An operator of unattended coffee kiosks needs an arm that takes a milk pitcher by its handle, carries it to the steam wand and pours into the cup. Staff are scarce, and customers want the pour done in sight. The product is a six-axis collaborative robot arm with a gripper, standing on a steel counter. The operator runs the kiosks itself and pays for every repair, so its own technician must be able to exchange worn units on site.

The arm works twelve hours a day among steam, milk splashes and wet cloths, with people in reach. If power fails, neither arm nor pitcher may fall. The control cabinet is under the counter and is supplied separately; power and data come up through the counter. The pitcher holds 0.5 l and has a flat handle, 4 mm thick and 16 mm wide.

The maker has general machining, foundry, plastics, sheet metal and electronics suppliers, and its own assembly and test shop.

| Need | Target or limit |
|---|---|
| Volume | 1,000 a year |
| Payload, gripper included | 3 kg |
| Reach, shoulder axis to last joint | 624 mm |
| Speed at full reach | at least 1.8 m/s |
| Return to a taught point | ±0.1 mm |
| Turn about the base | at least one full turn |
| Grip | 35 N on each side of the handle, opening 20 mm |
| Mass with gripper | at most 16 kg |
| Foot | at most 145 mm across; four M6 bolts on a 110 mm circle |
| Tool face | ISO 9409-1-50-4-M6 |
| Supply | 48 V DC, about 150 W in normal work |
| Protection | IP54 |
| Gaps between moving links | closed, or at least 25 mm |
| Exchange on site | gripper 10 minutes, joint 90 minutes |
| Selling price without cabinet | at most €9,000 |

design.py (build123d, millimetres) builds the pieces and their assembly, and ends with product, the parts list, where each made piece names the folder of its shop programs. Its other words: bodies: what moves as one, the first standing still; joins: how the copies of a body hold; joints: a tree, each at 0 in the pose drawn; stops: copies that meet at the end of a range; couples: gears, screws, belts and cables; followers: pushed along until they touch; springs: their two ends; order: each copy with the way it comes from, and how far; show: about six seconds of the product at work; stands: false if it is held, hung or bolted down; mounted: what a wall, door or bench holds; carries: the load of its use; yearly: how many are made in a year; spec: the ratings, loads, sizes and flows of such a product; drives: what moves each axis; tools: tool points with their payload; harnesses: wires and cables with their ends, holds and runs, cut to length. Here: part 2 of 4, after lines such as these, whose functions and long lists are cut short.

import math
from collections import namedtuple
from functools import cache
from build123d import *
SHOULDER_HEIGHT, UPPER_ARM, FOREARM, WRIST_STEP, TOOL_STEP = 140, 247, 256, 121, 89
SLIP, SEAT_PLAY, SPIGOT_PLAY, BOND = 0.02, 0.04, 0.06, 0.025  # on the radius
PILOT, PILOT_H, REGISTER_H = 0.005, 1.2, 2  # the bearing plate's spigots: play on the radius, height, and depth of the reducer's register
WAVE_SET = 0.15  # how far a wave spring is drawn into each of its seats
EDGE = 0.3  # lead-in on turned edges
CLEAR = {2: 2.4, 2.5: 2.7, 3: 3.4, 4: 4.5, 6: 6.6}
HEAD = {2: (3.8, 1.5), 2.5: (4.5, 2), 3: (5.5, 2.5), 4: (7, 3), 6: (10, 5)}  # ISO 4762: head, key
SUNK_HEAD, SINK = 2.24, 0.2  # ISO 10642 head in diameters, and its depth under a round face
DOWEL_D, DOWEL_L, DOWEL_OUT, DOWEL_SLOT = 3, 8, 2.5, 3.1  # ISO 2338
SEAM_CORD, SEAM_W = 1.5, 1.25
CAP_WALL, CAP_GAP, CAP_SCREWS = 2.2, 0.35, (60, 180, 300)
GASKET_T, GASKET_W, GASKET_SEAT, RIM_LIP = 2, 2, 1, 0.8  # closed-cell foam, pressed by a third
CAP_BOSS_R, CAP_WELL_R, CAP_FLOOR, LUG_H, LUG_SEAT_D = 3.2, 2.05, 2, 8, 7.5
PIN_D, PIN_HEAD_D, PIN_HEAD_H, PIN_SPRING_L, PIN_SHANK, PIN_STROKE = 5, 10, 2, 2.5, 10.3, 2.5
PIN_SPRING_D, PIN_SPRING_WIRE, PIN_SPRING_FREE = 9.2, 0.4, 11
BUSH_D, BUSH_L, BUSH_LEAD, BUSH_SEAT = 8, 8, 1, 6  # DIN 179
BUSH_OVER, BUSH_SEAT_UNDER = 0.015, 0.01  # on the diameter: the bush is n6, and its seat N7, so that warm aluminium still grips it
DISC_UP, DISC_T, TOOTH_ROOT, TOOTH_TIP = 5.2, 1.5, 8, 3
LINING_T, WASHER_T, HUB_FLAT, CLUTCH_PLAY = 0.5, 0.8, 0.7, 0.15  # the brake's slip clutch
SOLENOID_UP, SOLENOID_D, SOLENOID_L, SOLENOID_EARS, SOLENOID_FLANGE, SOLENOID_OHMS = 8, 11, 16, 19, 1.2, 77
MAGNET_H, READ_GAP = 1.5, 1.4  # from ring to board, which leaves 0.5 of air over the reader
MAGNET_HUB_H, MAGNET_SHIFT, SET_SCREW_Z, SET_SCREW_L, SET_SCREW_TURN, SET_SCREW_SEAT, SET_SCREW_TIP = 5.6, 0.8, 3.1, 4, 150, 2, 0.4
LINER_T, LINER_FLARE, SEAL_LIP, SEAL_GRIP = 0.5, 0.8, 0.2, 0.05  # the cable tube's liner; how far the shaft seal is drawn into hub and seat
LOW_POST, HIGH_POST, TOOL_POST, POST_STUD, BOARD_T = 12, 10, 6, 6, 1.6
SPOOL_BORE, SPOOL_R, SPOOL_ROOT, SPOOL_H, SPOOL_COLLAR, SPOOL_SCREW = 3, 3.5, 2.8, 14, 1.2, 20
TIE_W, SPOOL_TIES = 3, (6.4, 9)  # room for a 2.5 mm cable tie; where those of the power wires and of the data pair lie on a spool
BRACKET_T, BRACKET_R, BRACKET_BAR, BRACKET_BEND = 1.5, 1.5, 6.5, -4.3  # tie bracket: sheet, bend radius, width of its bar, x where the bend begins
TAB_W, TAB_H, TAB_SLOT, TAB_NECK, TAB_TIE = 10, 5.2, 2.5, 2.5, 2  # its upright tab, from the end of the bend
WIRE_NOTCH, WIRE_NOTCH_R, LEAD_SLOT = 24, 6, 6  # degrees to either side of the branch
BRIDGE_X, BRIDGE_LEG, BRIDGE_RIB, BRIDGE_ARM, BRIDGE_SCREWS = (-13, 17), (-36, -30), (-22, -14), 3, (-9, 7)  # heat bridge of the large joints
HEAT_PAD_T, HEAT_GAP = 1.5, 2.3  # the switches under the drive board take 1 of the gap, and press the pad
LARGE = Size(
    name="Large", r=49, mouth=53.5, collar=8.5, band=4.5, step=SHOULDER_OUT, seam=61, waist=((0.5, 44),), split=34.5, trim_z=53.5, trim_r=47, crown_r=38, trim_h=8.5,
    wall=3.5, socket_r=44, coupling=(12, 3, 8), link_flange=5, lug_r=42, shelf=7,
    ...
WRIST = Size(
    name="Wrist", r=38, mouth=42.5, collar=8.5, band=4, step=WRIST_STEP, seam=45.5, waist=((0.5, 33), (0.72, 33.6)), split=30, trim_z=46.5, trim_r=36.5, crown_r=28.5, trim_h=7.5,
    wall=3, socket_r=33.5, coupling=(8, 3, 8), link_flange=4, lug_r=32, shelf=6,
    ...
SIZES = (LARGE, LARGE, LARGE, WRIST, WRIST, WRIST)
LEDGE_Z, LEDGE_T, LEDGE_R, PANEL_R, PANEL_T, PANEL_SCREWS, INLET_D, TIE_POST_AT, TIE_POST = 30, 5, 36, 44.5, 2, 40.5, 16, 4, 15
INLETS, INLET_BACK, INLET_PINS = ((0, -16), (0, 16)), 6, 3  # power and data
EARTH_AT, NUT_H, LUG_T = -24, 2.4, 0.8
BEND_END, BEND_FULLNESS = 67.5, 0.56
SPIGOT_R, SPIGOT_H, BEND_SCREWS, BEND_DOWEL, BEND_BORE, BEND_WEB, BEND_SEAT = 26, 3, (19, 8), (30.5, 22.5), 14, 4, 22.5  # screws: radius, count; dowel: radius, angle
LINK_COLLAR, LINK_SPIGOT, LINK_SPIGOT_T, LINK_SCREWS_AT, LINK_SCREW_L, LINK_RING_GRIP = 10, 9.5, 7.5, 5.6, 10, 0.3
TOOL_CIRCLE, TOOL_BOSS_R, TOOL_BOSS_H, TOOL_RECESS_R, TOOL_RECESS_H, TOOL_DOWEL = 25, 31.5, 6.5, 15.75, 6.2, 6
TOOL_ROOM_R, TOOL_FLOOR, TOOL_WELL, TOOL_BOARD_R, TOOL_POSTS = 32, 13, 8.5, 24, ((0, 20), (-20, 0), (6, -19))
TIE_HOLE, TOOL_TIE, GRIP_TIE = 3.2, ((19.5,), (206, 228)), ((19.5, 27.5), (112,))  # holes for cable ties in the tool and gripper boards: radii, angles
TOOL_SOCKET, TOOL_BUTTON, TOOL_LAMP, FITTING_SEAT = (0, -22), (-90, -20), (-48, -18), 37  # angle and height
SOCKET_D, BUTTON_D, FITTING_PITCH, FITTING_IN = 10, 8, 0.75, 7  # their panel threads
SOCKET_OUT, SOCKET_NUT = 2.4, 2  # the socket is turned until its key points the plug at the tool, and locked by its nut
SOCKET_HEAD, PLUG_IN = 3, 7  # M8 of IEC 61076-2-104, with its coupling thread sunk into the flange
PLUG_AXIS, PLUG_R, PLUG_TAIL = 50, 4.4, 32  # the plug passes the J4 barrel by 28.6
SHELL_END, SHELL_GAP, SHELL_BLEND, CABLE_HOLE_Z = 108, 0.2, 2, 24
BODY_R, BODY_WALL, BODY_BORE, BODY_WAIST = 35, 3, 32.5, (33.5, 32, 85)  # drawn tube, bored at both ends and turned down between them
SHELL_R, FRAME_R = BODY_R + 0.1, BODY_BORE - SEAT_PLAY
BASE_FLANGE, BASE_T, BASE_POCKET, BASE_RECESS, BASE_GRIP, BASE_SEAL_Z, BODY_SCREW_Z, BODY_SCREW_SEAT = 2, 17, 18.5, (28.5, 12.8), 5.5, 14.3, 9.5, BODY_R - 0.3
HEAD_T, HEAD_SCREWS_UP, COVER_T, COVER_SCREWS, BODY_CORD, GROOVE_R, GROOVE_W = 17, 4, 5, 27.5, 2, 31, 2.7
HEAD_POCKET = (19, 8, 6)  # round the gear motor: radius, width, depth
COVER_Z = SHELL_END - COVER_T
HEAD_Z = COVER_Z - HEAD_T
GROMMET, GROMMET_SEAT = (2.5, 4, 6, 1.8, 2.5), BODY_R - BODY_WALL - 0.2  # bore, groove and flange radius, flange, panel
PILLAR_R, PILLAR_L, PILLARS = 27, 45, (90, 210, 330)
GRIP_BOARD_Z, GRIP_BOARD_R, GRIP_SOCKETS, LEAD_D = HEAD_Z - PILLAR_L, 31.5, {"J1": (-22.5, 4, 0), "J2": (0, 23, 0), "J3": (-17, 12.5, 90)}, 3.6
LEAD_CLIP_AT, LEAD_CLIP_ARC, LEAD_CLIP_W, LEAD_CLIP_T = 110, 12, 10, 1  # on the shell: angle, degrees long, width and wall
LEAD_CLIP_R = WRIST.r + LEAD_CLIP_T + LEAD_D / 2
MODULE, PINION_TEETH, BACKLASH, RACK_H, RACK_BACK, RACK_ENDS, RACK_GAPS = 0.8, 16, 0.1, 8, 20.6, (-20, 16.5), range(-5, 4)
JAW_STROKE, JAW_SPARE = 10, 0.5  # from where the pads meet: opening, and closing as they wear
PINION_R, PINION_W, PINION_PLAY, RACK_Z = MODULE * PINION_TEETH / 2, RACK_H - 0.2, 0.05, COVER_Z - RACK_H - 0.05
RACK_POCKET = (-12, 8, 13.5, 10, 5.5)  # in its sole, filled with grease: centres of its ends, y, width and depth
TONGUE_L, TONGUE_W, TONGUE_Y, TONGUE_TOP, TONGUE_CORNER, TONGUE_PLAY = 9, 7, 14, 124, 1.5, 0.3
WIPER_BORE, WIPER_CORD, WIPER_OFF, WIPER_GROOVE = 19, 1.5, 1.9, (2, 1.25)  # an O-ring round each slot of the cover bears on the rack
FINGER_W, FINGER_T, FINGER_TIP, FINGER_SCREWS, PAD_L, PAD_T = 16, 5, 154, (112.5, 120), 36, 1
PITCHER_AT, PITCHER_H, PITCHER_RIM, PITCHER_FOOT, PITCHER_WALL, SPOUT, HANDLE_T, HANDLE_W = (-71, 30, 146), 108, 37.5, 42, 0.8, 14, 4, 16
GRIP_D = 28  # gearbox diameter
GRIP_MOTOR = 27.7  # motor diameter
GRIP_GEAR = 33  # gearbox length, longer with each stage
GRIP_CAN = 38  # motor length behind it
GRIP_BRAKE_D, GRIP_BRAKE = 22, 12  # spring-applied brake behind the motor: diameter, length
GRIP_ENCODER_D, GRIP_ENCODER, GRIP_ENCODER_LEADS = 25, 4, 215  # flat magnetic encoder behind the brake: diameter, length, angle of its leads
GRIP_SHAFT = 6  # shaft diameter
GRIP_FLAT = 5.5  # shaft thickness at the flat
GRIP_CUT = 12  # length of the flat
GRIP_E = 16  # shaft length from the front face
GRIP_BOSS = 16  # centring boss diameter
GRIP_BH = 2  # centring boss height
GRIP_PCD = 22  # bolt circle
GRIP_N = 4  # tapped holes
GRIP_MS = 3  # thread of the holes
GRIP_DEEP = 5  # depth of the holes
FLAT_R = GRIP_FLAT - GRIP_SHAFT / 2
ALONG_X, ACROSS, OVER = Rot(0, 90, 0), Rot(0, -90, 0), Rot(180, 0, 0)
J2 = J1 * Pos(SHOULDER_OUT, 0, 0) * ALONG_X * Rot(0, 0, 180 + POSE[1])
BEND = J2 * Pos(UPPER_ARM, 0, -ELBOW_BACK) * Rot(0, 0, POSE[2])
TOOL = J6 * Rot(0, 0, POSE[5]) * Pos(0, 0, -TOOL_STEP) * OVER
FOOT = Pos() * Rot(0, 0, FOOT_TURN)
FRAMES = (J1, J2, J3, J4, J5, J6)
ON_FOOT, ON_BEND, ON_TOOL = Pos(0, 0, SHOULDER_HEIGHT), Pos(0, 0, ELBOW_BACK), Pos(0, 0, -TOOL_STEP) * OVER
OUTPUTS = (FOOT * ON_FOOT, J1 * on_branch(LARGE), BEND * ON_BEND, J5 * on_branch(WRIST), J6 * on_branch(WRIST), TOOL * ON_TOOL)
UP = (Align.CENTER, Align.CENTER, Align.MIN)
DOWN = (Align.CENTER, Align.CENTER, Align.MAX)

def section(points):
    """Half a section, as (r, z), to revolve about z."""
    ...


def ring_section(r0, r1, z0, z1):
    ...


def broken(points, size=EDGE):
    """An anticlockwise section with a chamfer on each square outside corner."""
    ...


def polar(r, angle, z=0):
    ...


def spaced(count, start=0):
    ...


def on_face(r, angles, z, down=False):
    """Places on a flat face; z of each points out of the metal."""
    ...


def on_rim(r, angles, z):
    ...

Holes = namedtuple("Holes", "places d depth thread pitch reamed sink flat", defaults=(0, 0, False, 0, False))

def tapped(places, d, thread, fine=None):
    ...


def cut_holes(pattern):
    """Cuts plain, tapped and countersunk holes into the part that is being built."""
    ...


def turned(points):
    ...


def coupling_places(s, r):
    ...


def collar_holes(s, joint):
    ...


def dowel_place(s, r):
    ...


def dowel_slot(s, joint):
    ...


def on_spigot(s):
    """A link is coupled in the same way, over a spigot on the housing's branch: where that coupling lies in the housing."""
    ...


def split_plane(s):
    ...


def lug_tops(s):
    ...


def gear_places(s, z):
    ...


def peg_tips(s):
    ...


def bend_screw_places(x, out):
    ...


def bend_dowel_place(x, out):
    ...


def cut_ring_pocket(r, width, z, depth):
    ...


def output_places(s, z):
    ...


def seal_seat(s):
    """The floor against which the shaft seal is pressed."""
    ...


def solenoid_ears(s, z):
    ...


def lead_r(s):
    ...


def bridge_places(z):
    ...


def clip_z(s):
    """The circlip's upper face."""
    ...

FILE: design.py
def brake_pin_section(stock=0):
    shank = PIN_D / 2 - SLIP + stock
    return broken([(0, -PIN_SHANK), (shank, -PIN_SHANK), (shank, -0.4), (PIN_D / 2 + 0.4, 0), (PIN_HEAD_D / 2, 0), (PIN_HEAD_D / 2, PIN_HEAD_H), (0, PIN_HEAD_H)])


def make_brake_pin():
    """The solenoid holds its head under the disc; without power the spring lifts it between the teeth."""
    with BuildPart() as pin:
        revolve(section(brake_pin_section()), Axis.Z)
    return pin.part


def make_brake_spring():
    with BuildPart() as spring:
        Cylinder(PIN_SPRING_D / 2, PIN_SPRING_L, align=UP)
        Hole(PIN_SPRING_D / 2 - PIN_SPRING_WIRE)
    return spring.part


def joint_board(s, centre, bridged=False):
    with BuildPart() as board:
        with BuildSketch():
            Circle(s.board_r)
            SlotCenterPoint((-s.board_r, 0), (-s.pin_r, 0), SOLENOID_D + 2, mode=Mode.SUBTRACT)
            with Locations(*on_face(s.lug_r + 0.5, CAP_SCREWS[::2], 0)):
                Circle(CAP_BOSS_R + 1.8, mode=Mode.SUBTRACT)
            with Locations(*on_face(s.board_r - 1, (WIRE_NOTCH, -WIRE_NOTCH), 0)):
                Circle(WIRE_NOTCH_R, mode=Mode.SUBTRACT)
            Circle(centre, mode=Mode.SUBTRACT)
            if bridged:
                with Locations((BRIDGE_X[0] - 0.5, BRIDGE_LEG[1] + 0.5)):
                    RectangleRounded(s.board_r + 5, s.board_r, 1, align=(Align.MIN, Align.MAX), mode=Mode.SUBTRACT)
            with Locations(*on_face(s.post_r, s.posts, 0)):
                Circle(CLEAR[2.5] / 2, mode=Mode.SUBTRACT)
        extrude(amount=BOARD_T)
    return board.part


def make_encoder_board(s):
    return joint_board(s, s.tube_r + 1, bridged=s is LARGE)


def make_drive_board(s):
    return joint_board(s, s.bus_hole)


def tie_spool_section():
    return ring_section(SPOOL_BORE / 2, SPOOL_R, 0, SPOOL_H)


def spool_groove():
    """Root radius and flanks."""
    return SPOOL_ROOT, SPOOL_COLLAR, SPOOL_H - SPOOL_COLLAR


def make_tie_spool():
    """Two cable ties lie captive between its collars."""
    root, low, top = spool_groove()
    with BuildPart() as spool:
        revolve(section(tie_spool_section()), Axis.Z)
        revolve(section(ring_section(root, SPOOL_R + 1, low, top)), Axis.Z, mode=Mode.SUBTRACT)
    return spool.part


def bracket_plan(s):
    """A bar over two of the board's posts, and a stem up to the bend."""
    x, y, _ = polar(s.post_r, s.posts[1])
    with BuildSketch(mode=Mode.PRIVATE) as plan:
        with Locations((x, 0)):
            SlotCenterToCenter(2 * y, BRACKET_BAR, rotation=90)
            Rectangle(BRACKET_BEND - x, TAB_W, align=(Align.MIN, Align.CENTER))
        fillet(plan.vertices().sort_by_distance((x, 0, 0))[:2], 2)
        with Locations((x, y), (x, -y)):
            Circle(CLEAR[2.5] / 2, mode=Mode.SUBTRACT)
        with Locations((BRACKET_BEND, 0)):
            SlotCenterToCenter(BRACKET_T, TAB_SLOT, mode=Mode.SUBTRACT)
    return plan.face()


def bracket_tab():
    """Along x from the end of the bend: two necks under one head, each for a cable tie."""
    with BuildSketch(mode=Mode.PRIVATE) as tab:
        RectangleRounded(2 * TAB_H, TAB_W, 1)
        RectangleRounded(2 * TAB_TIE + TIE_W, TAB_SLOT, 0.5, mode=Mode.SUBTRACT)
        with Locations((TAB_TIE, TAB_W / 2), (TAB_TIE, -TAB_W / 2)):
            RectangleRounded(TIE_W, TAB_W - TAB_SLOT - 2 * TAB_NECK, 0.5, mode=Mode.SUBTRACT)
        split(bisect_by=Plane.YZ)
    return tab.face()


def make_tie_bracket(s):
    """Cable ties cinch the power wires and the data pair to its tab, over the cable tube, so that no twist or pull reaches their crimps."""
    plan, tab, rise = bracket_plan(s), bracket_tab(), BRACKET_T + BRACKET_R
    with BuildPart() as bracket:
        extrude(plan, BRACKET_T, dir=(0, 0, 1))
        revolve(bracket.faces().group_by(Axis.X)[-1], Axis((BRACKET_BEND, 0, rise), (0, -1, 0)), 90)
        extrude(Pos(BRACKET_BEND + rise, 0, rise) * ACROSS * tab, BRACKET_T, dir=(-1, 0, 0))
    return bracket.part


def heat_bridge_outline():
    """As (y, z): a leg on the motor housing, an arm over the encoder ring and a rib under the drive board's switches."""
    (back, front), (near, far), arm, top = BRIDGE_LEG, BRIDGE_RIB, LARGE.output_magnet + MAGNET_H + 1, LARGE.drive_board - HEAT_GAP
    return [(back, LARGE.deck), (front, LARGE.deck), (front, arm), (far, arm), (far, top), (near, top), (near, arm + BRIDGE_ARM), (back, arm + BRIDGE_ARM)]


def heat_bridge_holes():
    top = heat_bridge_outline()[-1][1]
    return [Holes(bridge_places(top), CLEAR[2.5], top - LARGE.deck + 1)]


def make_heat_bridge():
    with BuildPart() as bridge:
        with BuildSketch(Plane.YZ.offset(BRIDGE_X[0])):
            Polygon(*heat_bridge_outline(), align=None)
        extrude(amount=BRIDGE_X[1] - BRIDGE_X[0])
        cut_holes(heat_bridge_holes())
    return bridge.part


def make_heat_pad():
    with BuildPart() as pad:
        Box(BRIDGE_X[1] - BRIDGE_X[0], BRIDGE_RIB[1] - BRIDGE_RIB[0], HEAT_PAD_T, align=Align.MIN)
    return pad.part


# Tool flange

def tool_flange_section():
    s, root = WRIST, -TOOL_STEP - WRIST.flange_low
    return broken([(s.socket_r, root - s.collar), (s.collar_r, root - s.collar), (s.collar_r, root), (s.r, root), (s.r, -TOOL_BOSS_H), (TOOL_BOSS_R, -TOOL_BOSS_H), (TOOL_BOSS_R, 0), (TOOL_RECESS_R, 0),
                   (TOOL_RECESS_R, -TOOL_RECESS_H), (0, -TOOL_RECESS_H), (0, -TOOL_WELL), (TOOL_RECESS_R, -TOOL_WELL), (TOOL_RECESS_R, -TOOL_FLOOR),
                   (TOOL_ROOM_R, -TOOL_FLOOR), (TOOL_ROOM_R, root), (s.socket_r, root)], 0.4)


def fitting(where, r=FITTING_SEAT):
    return on_rim(r, where[:1], where[1])[0]


def tool_posts(z):
    return [Pos(x, y, z) * OVER for x, y in TOOL_POSTS]


def tool_flange_holes():
    wall, fittings = WRIST.r - TOOL_ROOM_R, ((TOOL_SOCKET, SOCKET_D), (TOOL_BUTTON, BUTTON_D))
    return [tapped(on_face(TOOL_CIRCLE, spaced(4, 45), 0), 6, 8), Holes([Pos(TOOL_CIRCLE, 0, 0)], TOOL_DOWEL, TOOL_RECESS_H, reamed=True), collar_holes(WRIST, ON_TOOL),
            *(Holes([fitting(where, WRIST.r)], 1.5 * d, WRIST.r - FITTING_SEAT, flat=True) for where, d in fittings), *(tapped([fitting(where)], d, wall + 2, FITTING_PITCH) for where, d in fittings),
            Holes([fitting(TOOL_LAMP, WRIST.r)], 3, wall + 1), tapped(tool_posts(-TOOL_FLOOR), 2.5, POST_STUD + 0.7)]


def make_tool_flange():
    with BuildPart() as flange:
        revolve(section(tool_flange_section()), Axis.Z)
        cut_holes(tool_flange_holes())
        add(dowel_slot(WRIST, ON_TOOL), mode=Mode.SUBTRACT)
    return flange.part


def tie_holes(radii, angles):
    return [polar(r, -angle) for r in radii for angle in angles]


def make_tool_board():
    with BuildPart() as board:
        with BuildSketch():
            Circle(TOOL_BOARD_R)
            with Locations(*[(x, -y) for x, y in TOOL_POSTS]):
                Circle(CLEAR[2.5] / 2, mode=Mode.SUBTRACT)
            with Locations(*tie_holes(*TOOL_TIE)):
                Circle(TIE_HOLE / 2, mode=Mode.SUBTRACT)
        extrude(amount=BOARD_T)
    return board.part


# Gripper: a pinion drives two racks, each with a finger. 0.8 N m gives 62 N a rack and, after wiper and ways, 35 N a pad. Over two thirds of the pads' length
# that is 0.84 N m, against the 0.5 N m with which a full pitcher prises them apart. The motor's brake holds the grip without power.
# The base is bolted to the tool flange; the rest is a sealed unit that slides onto it and is held by two screws

FINGER_FACE, MOTOR_GRIP = HANDLE_T / 2 + PAD_T, 3.6
JAW_SHUT, JAW_OPEN = -HANDLE_T / 2, JAW_STROKE - HANDLE_T / 2  # from where the pads touch the handle
RACK_WAY = (PINION_R - MODULE - 0.1, RACK_BACK + 0.05, RACK_Z - 0.05)  # inner flank, outer flank, floor
BOTH = [Rot(0, 0, 0), Rot(0, 0, 180)]


def body_groove(z):
    """Root radius and flanks of the groove for an O-ring in the body's bore."""
    return GROOVE_R, z - GROOVE_W / 2, z + GROOVE_W / 2


def cut_groove(z):
    root, low, top = body_groove(z)
    revolve(section(ring_section(root, BODY_BORE, low, top)), Axis.Z, mode=Mode.SUBTRACT)


def body_screw_places(r):
    return on_rim(r, (0, 180), BODY_SCREW_Z)


def body_dowel_place(r):
    return on_rim(r, [90], BASE_FLANGE + DOWEL_D)


def head_screw_places(r):
    return on_rim(r, spaced(4, 45), HEAD_Z + HEAD_SCREWS_UP)


def gripper_base_section():
    pilot, (recess, floor) = TOOL_RECESS_R - SLIP, BASE_RECESS
    return broken([(0, -4), (pilot, -4), (pilot, 0), (BODY_R, 0), (BODY_R, BASE_FLANGE), (FRAME_R, BASE_FLANGE), (FRAME_R, BASE_T), (recess, BASE_T), (recess, floor),
                   (BASE_POCKET, floor), (BASE_POCKET, BASE_FLANGE), (pilot - 2, BASE_FLANGE), (pilot - 2, -2), (0, -2)])


def gripper_base_holes():
    bolts = on_face(TOOL_CIRCLE, spaced(4, 45), BASE_T)
    return [Holes(bolts, 11, BASE_T - BASE_GRIP, flat=True), Holes(bolts, CLEAR[6], BASE_T + 1), Holes([Pos(TOOL_CIRCLE, 0, 0) * OVER], TOOL_DOWEL, 5, reamed=True),
            tapped(body_screw_places(FRAME_R), 4, 9), Holes(body_dowel_place(FRAME_R), DOWEL_D, DOWEL_L - DOWEL_OUT, reamed=True)]


def make_gripper_base():
    with BuildPart() as base:
        revolve(section(gripper_base_section()), Axis.Z)
        cut_groove(BASE_SEAL_Z)
        cut_holes(gripper_base_holes())
    return base.part


def gripper_body_section():
    tube, mouth = BODY_R - BODY_WALL, BODY_BORE + 0.6
    return broken([(mouth, BASE_FLANGE), (BODY_R, BASE_FLANGE), (BODY_R, SHELL_END), (mouth, SHELL_END), (BODY_BORE, SHELL_END - 1), (BODY_BORE, HEAD_Z), (tube, HEAD_Z),
                   (tube, BASE_T + 0.5), (BODY_BORE, BASE_T + 0.5), (BODY_BORE, BASE_FLANGE + 1)])


def gripper_body_holes():
    _, groove, flange, _, panel = GROMMET
    grommets, screws = on_rim(BODY_R, (0, 180), CABLE_HOLE_Z), body_screw_places(BODY_R)
    return [Holes(grommets, 2 * flange + 1, BODY_R - GROMMET_SEAT - panel, flat=True), Holes(screws, 8, BODY_R - BODY_SCREW_SEAT, flat=True), Holes(grommets, 2 * groove, BODY_WALL + 1),
            Holes(screws, CLEAR[4], BODY_WALL + 1), Holes(head_screw_places(BODY_R), CLEAR[3], BODY_WALL + 1, sink=SUNK_HEAD * 3 + 2 * SINK)]


def make_gripper_body():
    with BuildPart() as body:
        revolve(section(gripper_body_section()).rotate(Axis.Z, -90), Axis.Z)
        revolve(section(ring_section(BODY_WAIST[0], BODY_R + 1, *BODY_WAIST[1:])), Axis.Z, mode=Mode.SUBTRACT)
        cut_holes(gripper_body_holes())
        with Locations((0, BODY_R, BASE_FLANGE)):
            Box(DOWEL_SLOT, 3 * BODY_WALL, DOWEL_D + 2, align=UP, mode=Mode.SUBTRACT)
    return body.part


def gripper_head_section():
    pilot, bore, pocket, floor = GRIP_BOSS / 2 + 0.05, GRIP_SHAFT / 2 + 2, PINION_R + 2.6, RACK_WAY[2]
    return broken([(pilot, HEAD_Z), (FRAME_R, HEAD_Z), (FRAME_R, COVER_Z), (pocket, COVER_Z), (pocket, floor), (bore, floor), (bore, HEAD_Z + 2.5), (pilot, HEAD_Z + 2.5)], 0.2)


def cover_places(z):
    return on_face(COVER_SCREWS, (60, 120, 240, 300), z)


def motor_places(z):
    return on_face(GRIP_PCD / 2, spaced(GRIP_N, 45), z)


def pillar_places(z):
    return on_face(PILLAR_R, PILLARS, z, down=True)


def gripper_head_holes():
    motor = motor_places(COVER_Z)
    return [Holes(motor, 6, HEAD_T - MOTOR_GRIP, flat=True), Holes(motor, CLEAR[3], HEAD_T + 1), tapped(cover_places(COVER_Z), 3, 6),
            tapped(pillar_places(HEAD_Z), 2.5, POST_STUD + 0.7), tapped(head_screw_places(FRAME_R), 3, 6.5)]


def make_gripper_head():
    inner, outer, floor = RACK_WAY
    with BuildPart() as head:
        revolve(section(gripper_head_section()), Axis.Z)
        cut_ring_pocket(*HEAD_POCKET[:2], HEAD_Z, HEAD_POCKET[2])
        with Locations(*on_face((inner + outer) / 2, (90, 270), floor)):
            Box(3 * FRAME_R, outer - inner, HEAD_T, align=UP, mode=Mode.SUBTRACT)
        cut_holes(gripper_head_holes())
    return head.part


def tongue_outline(start=0, end=0, off=0):
    """The rack's tongue, drawn out over a travel and widened all round."""
    with BuildSketch(mode=Mode.PRIVATE) as outline:
        with Locations((FINGER_FACE + (start + end - TONGUE_L) / 2, TONGUE_Y)):
            RectangleRounded(TONGUE_L + end - start + 2 * off, TONGUE_W + 2 * off, TONGUE_CORNER + off)
    return outline.face()


def cover_slot(off=0):
    """Its outer end stops the rack; the pads meet before the rack reaches its inner end."""
    return tongue_outline(JAW_SHUT - JAW_SPARE + TONGUE_PLAY, JAW_OPEN - TONGUE_PLAY, TONGUE_PLAY + off)


def gripper_cover_section():
    return broken(ring_section(0, FRAME_R - 0.05, COVER_Z, SHELL_END))


def gripper_cover_holes():
    return [Holes(cover_places(SHELL_END), CLEAR[3], COVER_T + 1, sink=SUNK_HEAD * 3 + 2 * SINK)]


def make_gripper_cover():
    width, depth = WIPER_GROOVE
    slot, groove = cover_slot(), cover_slot(WIPER_OFF + width / 2) - cover_slot(WIPER_OFF - width / 2)
    with BuildPart() as cover:
        revolve(section(gripper_cover_section()), Axis.Z)
        cut_groove(COVER_Z + COVER_T / 2)
        for turn in BOTH:
            extrude(turn * Pos(0, 0, COVER_Z) * slot, COVER_T, mode=Mode.SUBTRACT)
            extrude(turn * Pos(0, 0, COVER_Z) * groove, depth, mode=Mode.SUBTRACT)
        cut_holes(gripper_cover_holes())
    return cover.part


def make_wiper():
    """An O-ring, as it lies in its groove."""
    path = cover_slot(WIPER_OFF).outer_wire()
    with BuildPart() as wiper:
        with BuildSketch(Plane(path @ 0, z_dir=path % 0)):
            Circle(WIPER_CORD / 2)
        sweep(path=path)
    return wiper.part


def make_pinion():
    pressure = math.radians(20)
    base, root, tip = PINION_R * math.cos(pressure), PINION_R - 1.25 * MODULE, PINION_R + MODULE

    def flank(r, side):
        roll = math.acos(min(base / r, 1))
        half = (math.pi * MODULE / 2 - BACKLASH) / (2 * PINION_R) + math.tan(pressure) - pressure - math.tan(roll) + roll
        return polar(r, side * math.degrees(half))[:2]

    with BuildSketch() as tooth:
        with BuildLine():
            for side in (1, -1):
                Spline(*[flank(base + (tip - base) * k / 5, side) for k in range(6)])
            Line(flank(tip, 1), flank(tip, -1))
            Polyline(flank(base, 1), flank(root - 0.5, 1), flank(root - 0.5, -1), flank(base, -1))
        make_face()
    with BuildPart() as pinion:
        with BuildSketch():
            Circle(root)
            with PolarLocations(0, PINION_TEETH):
                add(tooth.sketch)
        extrude(amount=PINION_W)
        with BuildSketch():
            Circle(GRIP_SHAFT / 2 + PINION_PLAY)
            split(bisect_by=Plane.YZ.offset(FLAT_R + PINION_PLAY), keep=Keep.BOTTOM)  # for the flat of the motor's shaft
        extrude(amount=PINION_W, mode=Mode.SUBTRACT)
    return pinion.part


def finger_screw_places(x):
    return [Pos(x, TONGUE_Y, z) * ALONG_X for z in FINGER_SCREWS]


def rack_holes():
    return [tapped(finger_screw_places(FINGER_FACE), 3, TONGUE_L + 1)]


def rack_outline():
    with BuildSketch(mode=Mode.PRIVATE) as outline:
        with Locations((RACK_ENDS[0], PINION_R - MODULE)):
            Rectangle(RACK_ENDS[1] - RACK_ENDS[0], RACK_BACK - PINION_R + MODULE, align=Align.MIN)
        fillet(outline.vertices().group_by(Axis.Y)[-1], 3)
    return outline.face()


def make_rack():
    """Its top shuts the cover's slot over the whole stroke."""
    pitch, slope, bar, tongue = math.pi * MODULE, math.tan(math.radians(20)), rack_outline(), tongue_outline()
    start, end, middle, width, depth = RACK_POCKET
    with BuildPart() as rack:
        with BuildSketch(Plane.XY.offset(RACK_Z)):
            add(bar)
            with Locations(*[(k * pitch, PINION_R) for k in RACK_GAPS]):
                Polygon(*[(side * (pitch / 4 - y * slope), y) for side, y in ((-1, -1.5), (1, -1.5), (1, 1.25 * MODULE), (-1, 1.25 * MODULE))], align=None, mode=Mode.SUBTRACT)
        extrude(amount=RACK_H)
        extrude(Pos(0, 0, RACK_Z) * tongue, TONGUE_TOP - RACK_Z)
        with BuildSketch(Pos((start + end) / 2, middle, RACK_Z)):
            SlotCenterToCenter(end - start, width)
        extrude(amount=depth, mode=Mode.SUBTRACT)
        cut_holes(rack_holes())
    return rack.part


ON_RACK = Location(Plane.YZ.offset(FINGER_FACE))


def finger_holes():
    return [Holes([Pos(TONGUE_Y, z, FINGER_T) for z in FINGER_SCREWS], CLEAR[3], FINGER_T + 1, sink=SUNK_HEAD * 3 + 2 * SINK)]


def finger_blank():
    """Lying flat: a foot on the rack's tongue, a stem, and a blade along the pitcher's handle."""
    heel, toe, stem, blade, neck = SHELL_END + 0.5, TONGUE_Y + TONGUE_W / 2 + 1.5, FINGER_W / 2, PAD_L / 2, FINGER_TIP - HANDLE_W
    with BuildPart() as blank:
        with BuildSketch() as outline:
            Polygon((-stem, heel), (toe, heel), (toe, TONGUE_TOP + 1), (stem, TONGUE_TOP + 1), (stem, neck), (blade, neck), (blade, FINGER_TIP), (-blade, FINGER_TIP), (-blade, neck), (-stem, neck), align=None)
            fillet(outline.vertices(), 3)
        extrude(amount=FINGER_T)
    return blank.part


def make_finger():
    with BuildPart() as finger:
        add(finger_blank())
        cut_holes(finger_holes())
    return finger.part


def make_finger_pad():
    with BuildPart() as pad:
        with BuildSketch():
            RectangleRounded(HANDLE_W, PAD_L, 3)
        extrude(amount=PAD_T)
    return pad.part


def make_gripper_board():
    with BuildPart() as board:
        with BuildSketch():
            Circle(GRIP_BOARD_R)
            Circle(GRIP_D / 2 + 1, mode=Mode.SUBTRACT)
            with Locations(*on_face(PILLAR_R, [-angle for angle in PILLARS], 0)):
                Circle(CLEAR[2.5] / 2, mode=Mode.SUBTRACT)
            with Locations(*tie_holes(*GRIP_TIE)):
                Circle(TIE_HOLE / 2, mode=Mode.SUBTRACT)
        extrude(amount=BOARD_T)
    return board.part


def make_gripper_shell():
    """Two of these are bonded round the body."""
    low, mouth = SHELL_GAP - TOOL_BOSS_H, SHELL_R + 2 * EDGE  # both ends have draft
    wall = [(SHELL_R, low + 1.5), (mouth, low), (WRIST.r, low + 0.3), (WRIST.r, SHELL_END - 0.2), (mouth, SHELL_END), (SHELL_R, SHELL_END - 0.3)]
    with BuildPart() as shell:
        with BuildSketch(Plane.XZ.rotated((0, 0, 180))) as half:
            Polygon(*wall, align=None)
            fillet(half.vertices().sort_by_distance((WRIST.r, SHELL_END, 0))[0], SHELL_BLEND)
        revolve(axis=Axis.Z)
        split(bisect_by=Plane.YZ)
        with Locations(*on_face(WRIST.r, (90, 270), 0)):
            Box(2 * SHELL_GAP, 2 * EDGE, 3 * SHELL_END, mode=Mode.SUBTRACT)  # the line of the seam
        cut_holes([Holes(on_rim(WRIST.r, [0], seat.places[0].position.Z), seat.d, WRIST.r - BODY_BORE) for seat in gripper_body_holes()[:2]])  # for the grommet and the screw
    return shell.part


# Bought units

def race(s, play):
    """The line between the rings of the crossed roller bearing, upward; the rollers are drawn with the inner ring."""
    r, mid = s.gear_circle - 5.5 + play, s.gear_step + s.gear_h / 2 - 1
    return [(r, s.gear_step), (r, mid - 2.5), (r + 2.5, mid), (r, mid + 2.5), (r, s.gear_back - REGISTER_H - 1.4)]


def grease_rings(s):
    """Bore radius of the O-rings on the reducer's output face and on its back."""
    return s.output_circle - 3.5, s.gear_circle - 4


def make_flexspline(s):
    groove, brim = grease_rings(s)[1], s.gear_back - REGISTER_H
    with BuildPart() as hat:
        revolve(section([*race(s, 0.05)[::-1], (s.gear_r - SLIP, s.gear_step), (s.gear_r - SLIP, s.gear_back), (s.register_r, s.gear_back), (s.register_r, brim), (s.teeth_r - 0.5, brim),
                         (s.teeth_r - 0.5, s.gear_out + 1), (s.teeth_r, s.gear_out + 1), (s.teeth_r, brim - 0.5), (race(s, 0.05)[0][0], brim - 0.5)]), Axis.Z)
        revolve(section(ring_section(groove - 0.2, groove + 1.2, s.gear_back - 0.8, s.gear_back)), Axis.Z, mode=Mode.SUBTRACT)
        cut_holes([Holes(gear_places(s, s.gear_step), 3.5, s.gear_h)])
    return hat.part


def spline_holes(s):
    return [tapped(output_places(s, s.gear_out), 3, s.spline_h - 1)]


def make_circular_spline(s):
    groove = grease_rings(s)[0]
    with BuildPart() as ring:
        revolve(section([(s.teeth_r + 0.1, s.gear_out), (s.spline_r - EDGE, s.gear_out), (s.spline_r, s.gear_out + EDGE), (s.spline_r, s.gear_step), *race(s, 0),
                         (s.teeth_r + 1.2, race(s, 0)[-1][1]), (s.teeth_r + 1.2, s.gear_step), (s.teeth_r + 0.1, s.gear_step)]), Axis.Z)
        revolve(section(ring_section(groove - 0.2, groove + 1.2, s.gear_out, s.gear_out + 0.8)), Axis.Z, mode=Mode.SUBTRACT)
        cut_holes(spline_holes(s))
    return ring.part


def make_wave_generator(s):
    """The shaft seal runs on its ground hub, whose end tapers to lead the lip on."""
    r, low, top, hub = s.teeth_r - 0.6, s.gear_out + 1.5, s.gear_step + 0.5, s.seal[0]
    with BuildPart() as plug:
        revolve(section([(s.nose_r, low + 3), (s.nose_r + 4.5, low + 3), (s.nose_r + 4.5, low), (r, low), (r, top), (hub, top), (hub, s.front_bearing - 2), (hub - 0.7, s.front_bearing),
                         (s.nose_r + 0.2, s.front_bearing), (s.nose_r, s.front_bearing - 0.2)]), Axis.Z)
        for z in (low, top - 1):
            revolve(section(ring_section(r - 3.5, r - 1, z, z + 1)), Axis.Z, mode=Mode.SUBTRACT)  # between the races of its thin bearing
    return plug.part


def make_stator(s):
    with BuildPart() as stack:
        Cylinder(s.stator_r, s.stack, align=UP)
        chamfer(stack.edges().filter_by(GeomType.CIRCLE), 0.2)
        Hole(s.gap_r)
        with PolarLocations(s.gap_r, 18):
            Box(2.4, 1.2, s.stack, align=UP, mode=Mode.SUBTRACT)
    return stack.part


def make_winding(s):
    with BuildPart() as winding:
        for z in (-s.winding, s.stack):
            revolve(section(broken(ring_section(s.gap_r + 1.3, s.stator_r - 2, z, z + s.winding), 0.8)), Axis.Z)
        with Locations((0, 0, -s.winding), (0, 0, s.stack + s.winding)):
            with PolarLocations(lead_r(s), 18, 10 - WIRE_NOTCH):
                Box(12, 0.9, 1.5 * s.winding, mode=Mode.SUBTRACT)
    return winding.part


def make_rotor(s):
    with BuildPart() as rotor:
        revolve(section(broken(ring_section(s.rotor_r, s.gap_r - 0.6, 0, s.stack + 4))), Axis.Z)
        with PolarLocations(s.gap_r - 0.6, 20):
            Box(4, 0.5, s.stack + 4, align=UP, mode=Mode.SUBTRACT)
    return rotor.part


def make_ring(inner, outer, width):
    return turned(broken(ring_section(inner, outer, 0, width)))


def make_o_ring(bore, cord):
    with BuildPart() as ring:
        Torus(bore + cord / 2, cord / 2)
    return ring.part


def make_seam_ring(s):
    return make_o_ring(s.r - SEAM_CORD, SEAM_CORD)


def ball_track(s, play):
    r, mid = s.shaft_r + s.race + play, s.bearing_w / 2
    return [(r, 0), (r, mid - 0.8), (r - 0.35, mid - 0.4), (r - 0.35, mid + 0.4), (r, mid + 0.8), (r, s.bearing_w)]


def make_bearing_inner_ring(s):
    return turned(broken([(s.shaft_r, 0), *ball_track(s, 0), (s.shaft_r, s.bearing_w)]))


def make_bearing_outer_ring(s):
    return turned(broken([(s.bearing_r, 0), (s.bearing_r, s.bearing_w), *ball_track(s, 0.05)[::-1]]))


def make_tail_bearing_inner_ring(s):
    return make_ring(s.tube_r, s.tube_r + 0.8, s.tail_w)


def make_tail_bearing_outer_ring(s):
    return make_ring(s.tube_r + 0.85, s.tail_r, s.tail_w)


def make_bearing_spring(s):
    """Three waves, drawn into the bearing and its plate."""
    inner, outer, t, height, _ = s.wave
    rims = [Edge.make_spline([polar(r, a, (height + 2 * WAVE_SET - t) * (1 + math.cos(math.radians(3 * a))) / 2) for a in spaced(36)], periodic=True) for r in (inner, outer)]
    with BuildPart() as washer:
        extrude(Face.make_surface_from_curves(*rims), amount=t, dir=(0, 0, 1))
    return washer.part


def make_disc_spring(s):
    """At its free height, drawn into the pressure washer and the circlip. It works on the crest of its curve, where 0.1 of tolerance or wear changes its force by a tenth at most."""
    (t, height, *_), inner, outer = s.clutch, s.hub_r + CLUTCH_PLAY, s.hub_flange
    return turned([(inner, 0), (inner + 0.4, 0), (outer, height - t), (outer, height), (outer - 0.4, height), (inner, t)])


def make_motor_encoder_ring(s):
    return make_ring(s.hub_r + BOND, s.magnet_r, MAGNET_H)


def set_screw_places(s, r):
    return on_rim(s.tube_r + r, [SET_SCREW_TURN], SET_SCREW_Z)

def make_output_encoder_ring(s):
    """It is slid down onto a 0.5 feeler on the reader, and locked there by its set screw; it comes off to free the encoder board."""
    hub = s.tube_r + SET_SCREW_L
    with BuildPart() as ring:
        revolve(section(broken([(s.tube_r, 0), (s.magnet_r, 0), (s.magnet_r, MAGNET_H), (hub, MAGNET_H), (hub, MAGNET_HUB_H), (s.tube_r, MAGNET_HUB_H)])), Axis.Z)
        cut_holes([Holes(set_screw_places(s, SET_SCREW_L), 3, SET_SCREW_L + 1)])
    return ring.part


def make_grip_gearbox():
    with BuildPart() as box:
        with Locations((0, 0, -GRIP_GEAR / 2)):
            Cylinder(GRIP_D / 2, GRIP_GEAR)
        chamfer(box.edges(), 0.4)
        with BuildSketch(Plane.XY.offset(-GRIP_DEEP - 1), Plane.XY.offset(2 - GRIP_GEAR)):
            Circle(GRIP_D / 2)
            Circle(GRIP_D / 2 - 0.4, mode=Mode.SUBTRACT)
        extrude(amount=0.5, mode=Mode.SUBTRACT)  # joints of front cover, ring gear and motor flange
        with Locations((0, 0, GRIP_BH / 2)):
            Cylinder(GRIP_BOSS / 2, GRIP_BH)
        with PolarLocations(GRIP_PCD / 2, GRIP_N, 45):
            Cylinder(GRIP_MS / 2, 2 * GRIP_DEEP, mode=Mode.SUBTRACT)
        Cylinder(GRIP_SHAFT / 2 + 0.1, 2 * GRIP_DEEP, mode=Mode.SUBTRACT)
    return box.part


def make_grip_motor():
    end = -GRIP_GEAR - GRIP_CAN
    with BuildPart() as motor:
        with Locations((0, 0, end + GRIP_CAN / 2)):
            Cylinder(GRIP_MOTOR / 2, GRIP_CAN)
        fillet(motor.edges().group_by(Axis.Z)[0], GRIP_MOTOR * 0.03)
        with Locations((0, 0, end + GRIP_CAN * 0.45)):
            Cylinder(GRIP_MOTOR / 2 + 0.08, GRIP_CAN * 0.6)  # flux ring rolled round the can
        with Locations((0, 0, end)):
            Cylinder(GRIP_BRAKE_D / 2, GRIP_BRAKE, align=DOWN)
        with Locations((0, 0, end - GRIP_BRAKE)):
            Cylinder(GRIP_ENCODER_D / 2, GRIP_ENCODER, align=DOWN)
    return motor.part


def make_grip_shaft():
    with BuildPart() as shaft:
        with Locations((0, 0, (GRIP_E - GRIP_DEEP) / 2)):
            Cylinder(GRIP_SHAFT / 2, GRIP_E + GRIP_DEEP)
        chamfer(shaft.edges().group_by(Axis.Z)[-1], 0.4)
        with Locations((GRIP_FLAT, 0, GRIP_E - GRIP_CUT / 2)):
            Box(GRIP_SHAFT, GRIP_SHAFT, GRIP_CUT, mode=Mode.SUBTRACT)  # the flat
    return shaft.part


def make_circlip(s):
    root, t, width, lug = s.clip
    with BuildPart() as clip:
        with BuildSketch():
            with Locations((-0.4, 0)):
                Circle(root + width - 0.4)
            with Locations(*on_face(root + lug / 2 - 0.1, (17, -17), 0)):
                Circle(lug / 2 + 0.1)
                Circle(lug / 4.4, mode=Mode.SUBTRACT)
            Circle(root, mode=Mode.SUBTRACT)
            with Locations((root, 0)):
                Rectangle(10, lug - 0.3, mode=Mode.SUBTRACT)
        extrude(amount=t)
    return clip.part


def make_lip_seal(s):
    r = s.nose_r - 0.4  # stretched onto the shaft
    return turned([(r, 1.2), (r + 1, 1.2), (r + 3, -0.4), (r + 3.5, -0.4), (r + 1.6, 1.9), (r + 3, 2.2), (r + 3, 4.5), (r, 4.5)])


def make_shaft_seal(s):
    """Its lip points down, toward the grease."""
    (r, w), rim = s.seal, s.bearing_r + SEAL_GRIP
    return turned([(r - SEAL_LIP, 0.5), (r + 0.6, 0.2), (r + 1.4, w - 1), (rim - 1, w - 1), (rim - 1, 0), (rim, 0), (rim, w - EDGE), (rim - EDGE, w), (r + 0.8, w)])


def make_grommet(bore, groove, outside, flange, panel, pierced):
    """pierced: the radius of the hole in a blind grommet's skin."""
    top = panel + flange
    mouth = [(pierced, top), (pierced, top - 0.8), (bore, top - 0.8)]
    return turned([(bore + 0.6, -flange), (groove, -flange), (outside, -0.6), (outside, 0), (groove, 0), (groove, panel), (outside, panel), (outside, panel + 0.6), (groove, top), *mouth, (bore, 0.6 - flange)])


def make_lead_clip():
    """Its adhesive foot follows the shell."""
    with BuildPart() as clip:
        with BuildSketch(Plane.XZ.rotated((0, 0, -LEAD_CLIP_ARC / 2))):
            with Locations((WRIST.r + LEAD_CLIP_T / 2, 0)):
                Rectangle(LEAD_CLIP_T, LEAD_CLIP_W)
            with Locations((LEAD_CLIP_R, 0)):
                Circle(LEAD_D / 2 + LEAD_CLIP_T - 0.1)
                Circle(LEAD_D / 2 - 0.1, mode=Mode.SUBTRACT)
                Rectangle(LEAD_D, 0.7 * LEAD_D, align=(Align.MIN, Align.CENTER), mode=Mode.SUBTRACT)
        revolve(axis=Axis.Z, revolution_arc=LEAD_CLIP_ARC)
    return clip.part


def make_brake_bush():
    inner, outer = PIN_D / 2, (BUSH_D + BUSH_OVER) / 2
    return turned(broken([(inner, 0), (outer - EDGE, 0), (outer, BUSH_LEAD), (outer, BUSH_L), (inner, BUSH_L)]))


def make_solenoid():
    with BuildPart() as body:
        with BuildSketch():
            SlotCenterToCenter(SOLENOID_EARS, 5, rotation=90)
        extrude(amount=SOLENOID_FLANGE)
        Cylinder(SOLENOID_D / 2, SOLENOID_L, align=UP)
        Hole(1.05)
        with Locations((0, 0, 5)):
            Cylinder(2.55, 6 + PIN_STROKE, align=UP, mode=Mode.SUBTRACT)
        with GridLocations(0, SOLENOID_EARS, 1, 2):
            Hole(CLEAR[2] / 2)
    return body.part


def make_solenoid_plunger():
    tip = PIN_SPRING_L + PIN_HEAD_H - SOLENOID_UP
    return turned([(0, tip), (1, tip), (1, 5), (2.5, 5), (2.5, 11), (1, 11), (1, SOLENOID_L + 1), (0, SOLENOID_L + 1)])  # its tail is the hand release


@cache
def make_screw(d, length):
    head, key = HEAD[d]
    with BuildPart() as screw:
        revolve(section([(0, -length), (0.38 * d, -length), (d / 2, 0.12 * d - length), (d / 2, 0), (head / 2, 0), (head / 2, 0.9 * d), (head / 2 - 0.1 * d, d), (0, d)]), Axis.Z)
        with BuildSketch(Plane.XY.offset(d)):
            RegularPolygon(key / 2, 6, major_radius=False)
        extrude(amount=-0.55 * d, mode=Mode.SUBTRACT)
    return screw.part


@cache
def make_sunk_screw(d, length):
    with BuildPart() as screw:
        revolve(section([(0, -length), (0.4 * d, -length), (d / 2, 0.1 * d - length), (d / 2, (1 - SUNK_HEAD) * d / 2), (SUNK_HEAD * d / 2, 0), (0, 0)]), Axis.Z)
        with BuildSketch():
            RegularPolygon((d + 1) / 4, 6, major_radius=False)
        extrude(amount=-0.44 * d, mode=Mode.SUBTRACT)
    return screw.part


def make_button_screw():
    """ISO 7380 M4 x 10."""
    with BuildPart() as screw:
        with BuildSketch(Plane.XZ):
            with BuildLine():
                Polyline((1.55, 2.2), (0, 2.2), (0, -10), (1.55, -10), (2, -9.5), (2, 0), (3.8, 0), (3.8, 0.3))
                RadiusArc((1.55, 2.2), (3.8, 0.3), 4.6)
            make_face()
        revolve(axis=Axis.Z)
        with BuildSketch(Plane.XY.offset(2.2)):
            RegularPolygon(1.25, 6, major_radius=False)
        extrude(amount=-1.3, mode=Mode.SUBTRACT)
    return screw.part


def make_set_screw():
    """ISO 4027, with a cone point."""
    with BuildPart() as screw:
        revolve(section([(0, -SET_SCREW_L), (SET_SCREW_TIP, -SET_SCREW_L), (1.5, 1.5 - SET_SCREW_TIP - SET_SCREW_L), (1.5, 0), (0, 0)]), Axis.Z)
        with BuildSketch():
            RegularPolygon(0.75, 6, major_radius=False)
        extrude(amount=-1.55, mode=Mode.SUBTRACT)
    return screw.part


POST_SIZES = {"Encoder post": (2.5, LOW_POST, POST_STUD, 5, 5), "Board post": (2.5, HIGH_POST, POST_STUD, 5, 5), "Tool post": (2.5, TOOL_POST, POST_STUD, 5, 4.5),
              "Solenoid post": (2, SOLENOID_UP, 3, 4, 5), "Front pillar": (2.5, PILLAR_L, POST_STUD, 5, 6), "Tie post": (2.5, TIE_POST, POST_STUD, 5, 8)}


def make_post(d, length, stud, flats, thread):
    with BuildPart() as post:
        with BuildSketch():
            RegularPolygon(flats / 2, 6, major_radius=False, rotation=30)
        extrude(amount=length)
        Cylinder(d / 2, stud, align=DOWN)
        with Locations((0, 0, length)):
            Hole(d / 2, thread)
    return post.part


def inlet_shell():
    """Of both connectors in the foot. Each goes in from above, and stays on the base joint's wires when its nut is undone."""
    return [(INLET_D / 2, -7), (INLET_D / 2, 0), (10.5, 0), (10.5, 3), (7, 3), (7, INLET_BACK), (0, INLET_BACK)]


def make_inlet():
    with BuildPart() as inlet:
        revolve(section([(0, -7), (5, -7), (5, -17), (6, -17), (6, -7), *inlet_shell()]), Axis.Z)
        with Locations(*on_face(INLET_PINS, spaced(5, 180), -7)):
            Cylinder(0.75, 7, align=DOWN)
    return inlet.part


def make_data_connector():
    with BuildPart() as socket:
        revolve(section([(0, -11), (4, -11), (4, -3), (6, -3), (6, -12), (7, -12), (7, -7), *inlet_shell()]), Axis.Z)
        with Locations((0, 0, -11), *on_face(2.5, spaced(4, 45), -11)):
            Cylinder(0.55, 7, align=UP, mode=Mode.SUBTRACT)
    return socket.part


def make_nut(d, flats, height):
    with BuildPart() as nut:
        with BuildSketch():
            RegularPolygon(flats / 2, 6, major_radius=False, rotation=30)
            Circle(d / 2, mode=Mode.SUBTRACT)
        extrude(amount=height)
    return nut.part


def make_tool_socket():
    back, floor = -FITTING_IN - SOCKET_OUT, SOCKET_HEAD - PLUG_IN
    return turned([(0, back), (SOCKET_D / 2, back), (SOCKET_D / 2, 0), (6, 0), (6, SOCKET_HEAD), (4, SOCKET_HEAD), (4, floor), (0, floor)])


def make_button():
    return turned([(0, -FITTING_IN), (BUTTON_D / 2, -FITTING_IN), (BUTTON_D / 2, 0), (5.5, 0), (5.5, 1.5), (4, 2), (3.5, 3), (0, 3.3)])


def make_tool_plug():
    nose, ring, up = SOCKET_HEAD - PLUG_IN, SOCKET_HEAD + 3, PLUG_AXIS - FITTING_SEAT - SOCKET_OUT
    with BuildPart() as plug:
        revolve(section([(0, nose), (4, nose), (4, SOCKET_HEAD), (5, SOCKET_HEAD), (5, ring), (4.6, ring), (4.6, up + PLUG_R - 1.5), (3, up + PLUG_R), (0, up + PLUG_R)]), Axis.Z)
        with Locations(Pos(0, 0, up) * ACROSS):
            Cone(PLUG_R - 0.2, 2.6, PLUG_TAIL, align=UP)
    return plug.part


def pitcher_outline(z, wall):
    """A level section of the pitcher; the spout is drawn out along -x."""
    r = PITCHER_FOOT + (PITCHER_RIM - PITCHER_FOOT) * z / PITCHER_H - wall
    spout = SPOUT * max(z / PITCHER_H, 0) ** 3
    return Face(Wire([Edge.make_spline([polar(r + spout * math.exp(-((a - 180) / 20) ** 2), a, z) for a in spaced(36)], periodic=True, parameters=list(range(37)))]))


def make_pitcher():
    out, top = -PITCHER_AT[0], PITCHER_H - 12
    with BuildPart() as pitcher:
        loft([pitcher_outline(PITCHER_H * k / 3, 0) for k in range(4)])
        with BuildSketch(Plane.XZ) as handle:
            Polygon((PITCHER_RIM - 3, top - HANDLE_T), (out - HANDLE_T / 2, top - HANDLE_T), (out - HANDLE_T / 2, 12), (out + HANDLE_T / 2, 12), (out + HANDLE_T / 2, top - 8),
                    (out + 15, top + 16), (out + 12.5, top + 17.5), (out + 3, top), (PITCHER_RIM - 3, top), align=None)
            fillet(handle.vertices().sort_by_distance((out - HANDLE_T / 2, top - HANDLE_T, 0))[0], 7)
        extrude(amount=HANDLE_W / 2, both=True)
        loft([pitcher_outline(PITCHER_WALL + PITCHER_H * k / 3, PITCHER_WALL) for k in range(4)], mode=Mode.SUBTRACT)
    return pitcher.part


# Where each copy lies

PLACES = {}
PITCHER_PLACE = Pos(*PITCHER_AT) * Rot(90, 0, 0)


def lay(piece, frame, places=None):
    """Notes the places of some copies of a piece, and gives their names."""
    known = PLACES.setdefault(piece, [])
    first = len(known)
    known += [frame * place for place in places or [Pos()]]
    return [f"{piece}-{k + 1}" for k in range(first, len(known))]


def at_z(z):
    return [Pos(0, 0, z)]


def point(frame, *xyz):
    return [round(v, 3) for v in (frame * Pos(*xyz)).position]


def way(frame, *xyz):
    return [round(v, 6) for v in ((frame * Pos(*xyz)).position - frame.position).normalized()]


def screw_name(d, length):
    return f"Screw M{d}x{length}"


def sunk_name(d, length):
    return f"Countersunk screw M{d}x{length}"


class Module:
    """The copies of one joint."""

    def __init__(m, number, housing):
        m.name, m.size, m.frame, m.output = f"J{number}", SIZES[number - 1], FRAMES[number - 1], OUTPUTS[number - 1]
        s, frame, output = m.size, m.frame, m.output
        m.up, m.down = way(frame, 0, 0, 1), way(frame, 0, 0, -1)

        def own(piece, z=0, on=frame):
            return lay(f"{s.name} {piece}", on, at_z(z))

        bearings, (_, free, fitted, _) = at_z(s.front_bearing) + at_z(s.rear_bearing), s.clutch
        m.housing, m.can, m.plate = lay(housing, frame), own("motor housing"), own("bearing plate")
        m.stator, m.winding, m.rotor, m.shaft = own("stator", s.stack_low), own("winding", s.stack_low), own("rotor", s.rotor_low), own("motor shaft")
        m.outer, m.inner = lay(f"{s.name} bearing outer ring", frame, bearings), lay(f"{s.name} bearing inner ring", frame, bearings)
        m.preload, m.lip = own("bearing spring", s.front_bearing - s.wave[3] - WAVE_SET), own("lip seal", s.gear_out)
        m.seal, m.liner = own("shaft seal", seal_seat(s) - s.seal[1]), own("tube liner")
        m.flexspline, m.spline, m.generator = own("flexspline"), own("circular spline", on=output), own("wave generator")
        m.back_seal, m.face_seal = own("back O-ring", s.gear_back - 0.4), own("output O-ring", s.gear_out + 0.4, output)
        m.gear_screws = lay(screw_name(*s.gear_screws[1:]), frame, gear_places(s, s.gear_step))
        m.flange, m.tube = own("output flange", on=output), own("cable tube")
        m.dowel = lay("Dowel", output * dowel_place(s, s.socket_r + DOWEL_OUT - DOWEL_L))
        m.output_screws = lay(screw_name(*s.output_screws[1:]), output, output_places(s, s.flange_low + 3.2))
        m.coupling = lay(sunk_name(*s.coupling[1:]), output, coupling_places(s, s.collar_r - SINK))
        m.slide_ring, m.band = own("slide ring", s.flange_low, output), own("band", -s.mouth - s.band, output)
        m.hub, m.tail_outer, m.tail_inner = own("brake hub"), own("tail bearing outer ring", s.tail), own("tail bearing inner ring", s.tail, output)
        m.disc, m.disc_spring, m.clip = own("brake disc", s.deck + DISC_UP), own("disc spring", clip_z(s) - (free - fitted) / 2), own("circlip", clip_z(s) - s.clip[1])
        m.linings, m.washer = own("brake lining", s.washer + WASHER_T) + own("brake lining", s.deck + DISC_UP + DISC_T), own("pressure washer", s.washer)
        brake = frame * Pos(-s.pin_r, 0, s.deck)
        m.bush, m.spring, m.pin = lay("Brake bush", brake, at_z(-BUSH_SEAT)), lay("Brake spring", brake), lay("Brake pin", brake, at_z(PIN_SPRING_L))
        m.solenoid, m.plunger = lay("Solenoid", brake, at_z(SOLENOID_UP)), lay("Solenoid plunger", brake, at_z(SOLENOID_UP))
        m.solenoid_posts = lay("Solenoid post", frame, solenoid_ears(s, s.deck))
        m.solenoid_screws = lay(screw_name(2, 5), frame, solenoid_ears(s, s.deck + SOLENOID_UP + SOLENOID_FLANGE))
        m.motor_magnet, m.output_magnet = own("motor encoder ring", s.hub_top - MAGNET_H), own("output encoder ring", s.output_magnet)
        m.set_screw = lay("Set screw", frame * Pos(0, 0, s.output_magnet), set_screw_places(s, SET_SCREW_L + SET_SCREW_TIP - SET_SCREW_SEAT / 2 - SLIP))
        m.low_posts, m.high_posts = lay("Encoder post", frame, on_face(s.post_r, s.posts, s.deck)), lay("Board post", frame, on_face(s.post_r, s.posts, s.encoder_board + BOARD_T))
        m.encoder, m.drive = own("encoder board", s.encoder_board), own("drive board", s.drive_board)
        m.bridge, m.heat_pad, m.bridge_screws = [], [], []
        if s is LARGE:
            m.bridge, m.heat_pad = lay("Heat bridge", frame), lay("Heat pad", frame * Pos(BRIDGE_X[0], BRIDGE_RIB[0], s.drive_board - HEAT_GAP))
            m.bridge_screws = lay(screw_name(2.5, 25), frame, heat_bridge_holes()[0].places)
        first, *others = on_face(s.post_r, s.posts, s.drive_board + BOARD_T)
        m.spool, m.spool_screw = lay("Tie spool", frame * first), lay(screw_name(2.5, SPOOL_SCREW), frame * first, at_z(SPOOL_H))
        m.bracket_posts, m.bracket_z = lay(s.bracket_post, frame, others), s.drive_board + BOARD_T + POST_SIZES[s.bracket_post][1]
        m.bracket, m.bracket_screws = own("tie bracket", m.bracket_z), lay(screw_name(2.5, 5), frame, on_face(s.post_r, s.posts[1:], m.bracket_z + BRACKET_T))
        m.gasket = lay(f"{s.name} gasket", frame * split_plane(s).location, at_z((CAP_GAP - GASKET_SEAT - GASKET_T) / 2))
        m.sleeves = lay("Peg sleeve", frame, peg_tips(s))
        m.cap, m.trim, m.cap_screws = own("cap"), own("trim"), lay(screw_name(2, 8), frame, [p * Pos(0, 0, CAP_FLOOR) for p in lug_tops(s)])
        m.fixed = (m.housing + m.can + m.plate + m.stator + m.winding + m.outer + m.preload + m.flexspline + m.back_seal + m.gear_screws + m.spring + m.solenoid + m.solenoid_posts
                   + m.solenoid_screws + m.low_posts + m.high_posts + m.encoder + m.drive + m.spool + m.spool_screw + m.gasket + m.cap + m.trim + m.sleeves + m.cap_screws
                   + m.bracket_posts + m.bracket + m.bracket_screws + m.seal + m.bush + m.bridge + m.heat_pad + m.bridge_screws)
        if housing in ("Arm housing", "Forearm housing"):
            spigot, seam = frame * on_spigot(s), frame * Pos(s.seam, 0, 0) * ALONG_X
            m.link_dowel, m.link_screws = lay("Dowel", spigot * dowel_place(s, s.socket_r + DOWEL_OUT - DOWEL_L)), lay(sunk_name(3, LINK_SCREW_L), spigot, coupling_places(s, s.collar_r - SINK))
            m.seam_ring, m.link_ring = own("seam ring", SEAM_W / 2, seam), own("link ring", on=seam)
            m.fixed += m.link_dowel + m.link_screws + m.seam_ring + m.link_ring
        m.turning = m.flange + m.spline + m.face_seal + m.tube + m.liner + m.dowel + m.output_screws + m.coupling + m.slide_ring + m.band + m.tail_inner + m.output_magnet + m.set_screw
        m.spinning = m.shaft + m.rotor + m.inner + m.lip + m.generator + m.hub + m.tail_outer + m.washer + m.disc_spring + m.clip + m.motor_magnet


foot = lay("Foot", FOOT)
panel, panel_screws = lay("Connector panel", FOOT, at_z(LEDGE_Z - PANEL_T)), lay(screw_name(3, 8), FOOT, on_face(PANEL_SCREWS, spaced(4), LEDGE_Z - PANEL_T, True))
POWER_INLET, DATA_INLET = (FOOT * Pos(x, y, LEDGE_Z) for x, y in INLETS)
inlet, data_inlet = lay("Base connector", POWER_INLET), lay("Data connector", DATA_INLET)
inlet_nuts = lay("Connector nut", FOOT, [Pos(x, y, LEDGE_Z - PANEL_T) * OVER for x, y in INLETS])
tie_post, tie_nut = lay("Tie post", FOOT, on_face(TIE_POST_AT, [0], LEDGE_Z)), lay("Nut M2.5", FOOT, on_face(TIE_POST_AT, [0], LEDGE_Z - PANEL_T, True))
FOOT_SPOOL = FOOT * Pos(TIE_POST_AT, 0, LEDGE_Z + TIE_POST)
foot_spool, foot_spool_screw = lay("Tie spool", FOOT_SPOOL), lay(screw_name(2.5, SPOOL_SCREW), FOOT_SPOOL, at_z(SPOOL_H))
earth_stud = lay(screw_name(3, 10), FOOT, on_face(EARTH_AT, [0], LEDGE_Z - PANEL_T, True))
earth_nuts = lay("Nut M3", FOOT * Pos(EARTH_AT, 0, LEDGE_Z), at_z(0) + at_z(NUT_H + LUG_T))
MODULES = M1, M2, M3, M4, M5, M6 = [Module(k + 1, name) for k, name in enumerate(("Base housing", "Arm housing", "Arm housing", "Forearm housing", "Wrist housing", "Wrist housing"))]

UPPER, FORE = J2 * Pos(LARGE.seam, 0, 0), BEND * Pos(BEND_END, 0, 0)
upper_arm, elbow_bend, forearm = lay("Upper arm", UPPER), lay("Elbow bend", BEND), lay("Forearm", FORE)
bend_dowel, bend_seam = lay("Dowel", FORE, bend_dowel_place(DOWEL_L / 2, -1)), lay("Wrist seam ring", FORE * ALONG_X, at_z(SEAM_W / 2))
bend_screws = lay(screw_name(3, 12), FORE, bend_screw_places(BEND_WEB, 1))

tool_flange, board_posts = lay("Tool flange", TOOL), lay("Tool post", TOOL, tool_posts(-TOOL_FLOOR))
TOOL_BOARD = TOOL * Pos(0, 0, -TOOL_FLOOR - TOOL_POST) * OVER
tool_board, tool_screws = lay("Tool board", TOOL_BOARD), lay(screw_name(2.5, 5), TOOL, tool_posts(-TOOL_FLOOR - TOOL_POST - BOARD_T))
tool_socket, tool_plug = (lay(name, TOOL * fitting(TOOL_SOCKET), at_z(SOCKET_OUT)) for name in ("Tool socket", "Tool plug"))
socket_nut, button = lay("Socket nut", TOOL * fitting(TOOL_SOCKET)), lay("Guide button", TOOL * fitting(TOOL_BUTTON))
lamp = lay("Light pipe", TOOL * fitting(TOOL_LAMP, TOOL_BOARD_R + 2))

grip_base, grip_dowel = lay("Gripper base", TOOL), lay("Tool dowel", TOOL, [Pos(TOOL_CIRCLE, 0, -5)])
grip_bolts, body_dowel = lay(screw_name(6, 12), TOOL, on_face(TOOL_CIRCLE, spaced(4, 45), BASE_GRIP)), lay("Dowel", TOOL, body_dowel_place(FRAME_R + DOWEL_OUT - DOWEL_L))
grip_body, body_screws = lay("Gripper body", TOOL), lay("Button screw M4x10", TOOL, body_screw_places(BODY_SCREW_SEAT))
GRIP = TOOL * Rot(0, 0, 180)  # the lead enters along its x, opposite the tool socket
grip_head, head_screws = lay("Gripper head", GRIP), lay(sunk_name(3, 8), TOOL, head_screw_places(BODY_R - SINK))
grip_board, pillars = lay("Gripper board", GRIP, on_face(0, [0], GRIP_BOARD_Z, True)), lay("Front pillar", GRIP, pillar_places(HEAD_Z))
grip_board_screws = lay(screw_name(2.5, 5), GRIP, pillar_places(GRIP_BOARD_Z - BOARD_T))
grip_gearbox, grip_motor, grip_shaft = (lay(name, TOOL, at_z(HEAD_Z)) for name in ("Gripper gearbox", "Gripper motor", "Gripper motor shaft"))
motor_screws, pinion = lay(screw_name(3, 8), TOOL, motor_places(HEAD_Z + MOTOR_GRIP)), lay("Pinion", TOOL, at_z(RACK_Z))
racks, fingers = lay("Rack", TOOL, BOTH), lay("Finger", TOOL, [turn * ON_RACK for turn in BOTH])
pads = lay("Finger pad", TOOL, [turn * Pos(HANDLE_T / 2, 0, FINGER_TIP - HANDLE_W / 2) * ALONG_X for turn in BOTH])
grip_cover, cover_screws = lay("Gripper cover", TOOL), lay(sunk_name(3, 10), TOOL, cover_places(SHELL_END - SINK))
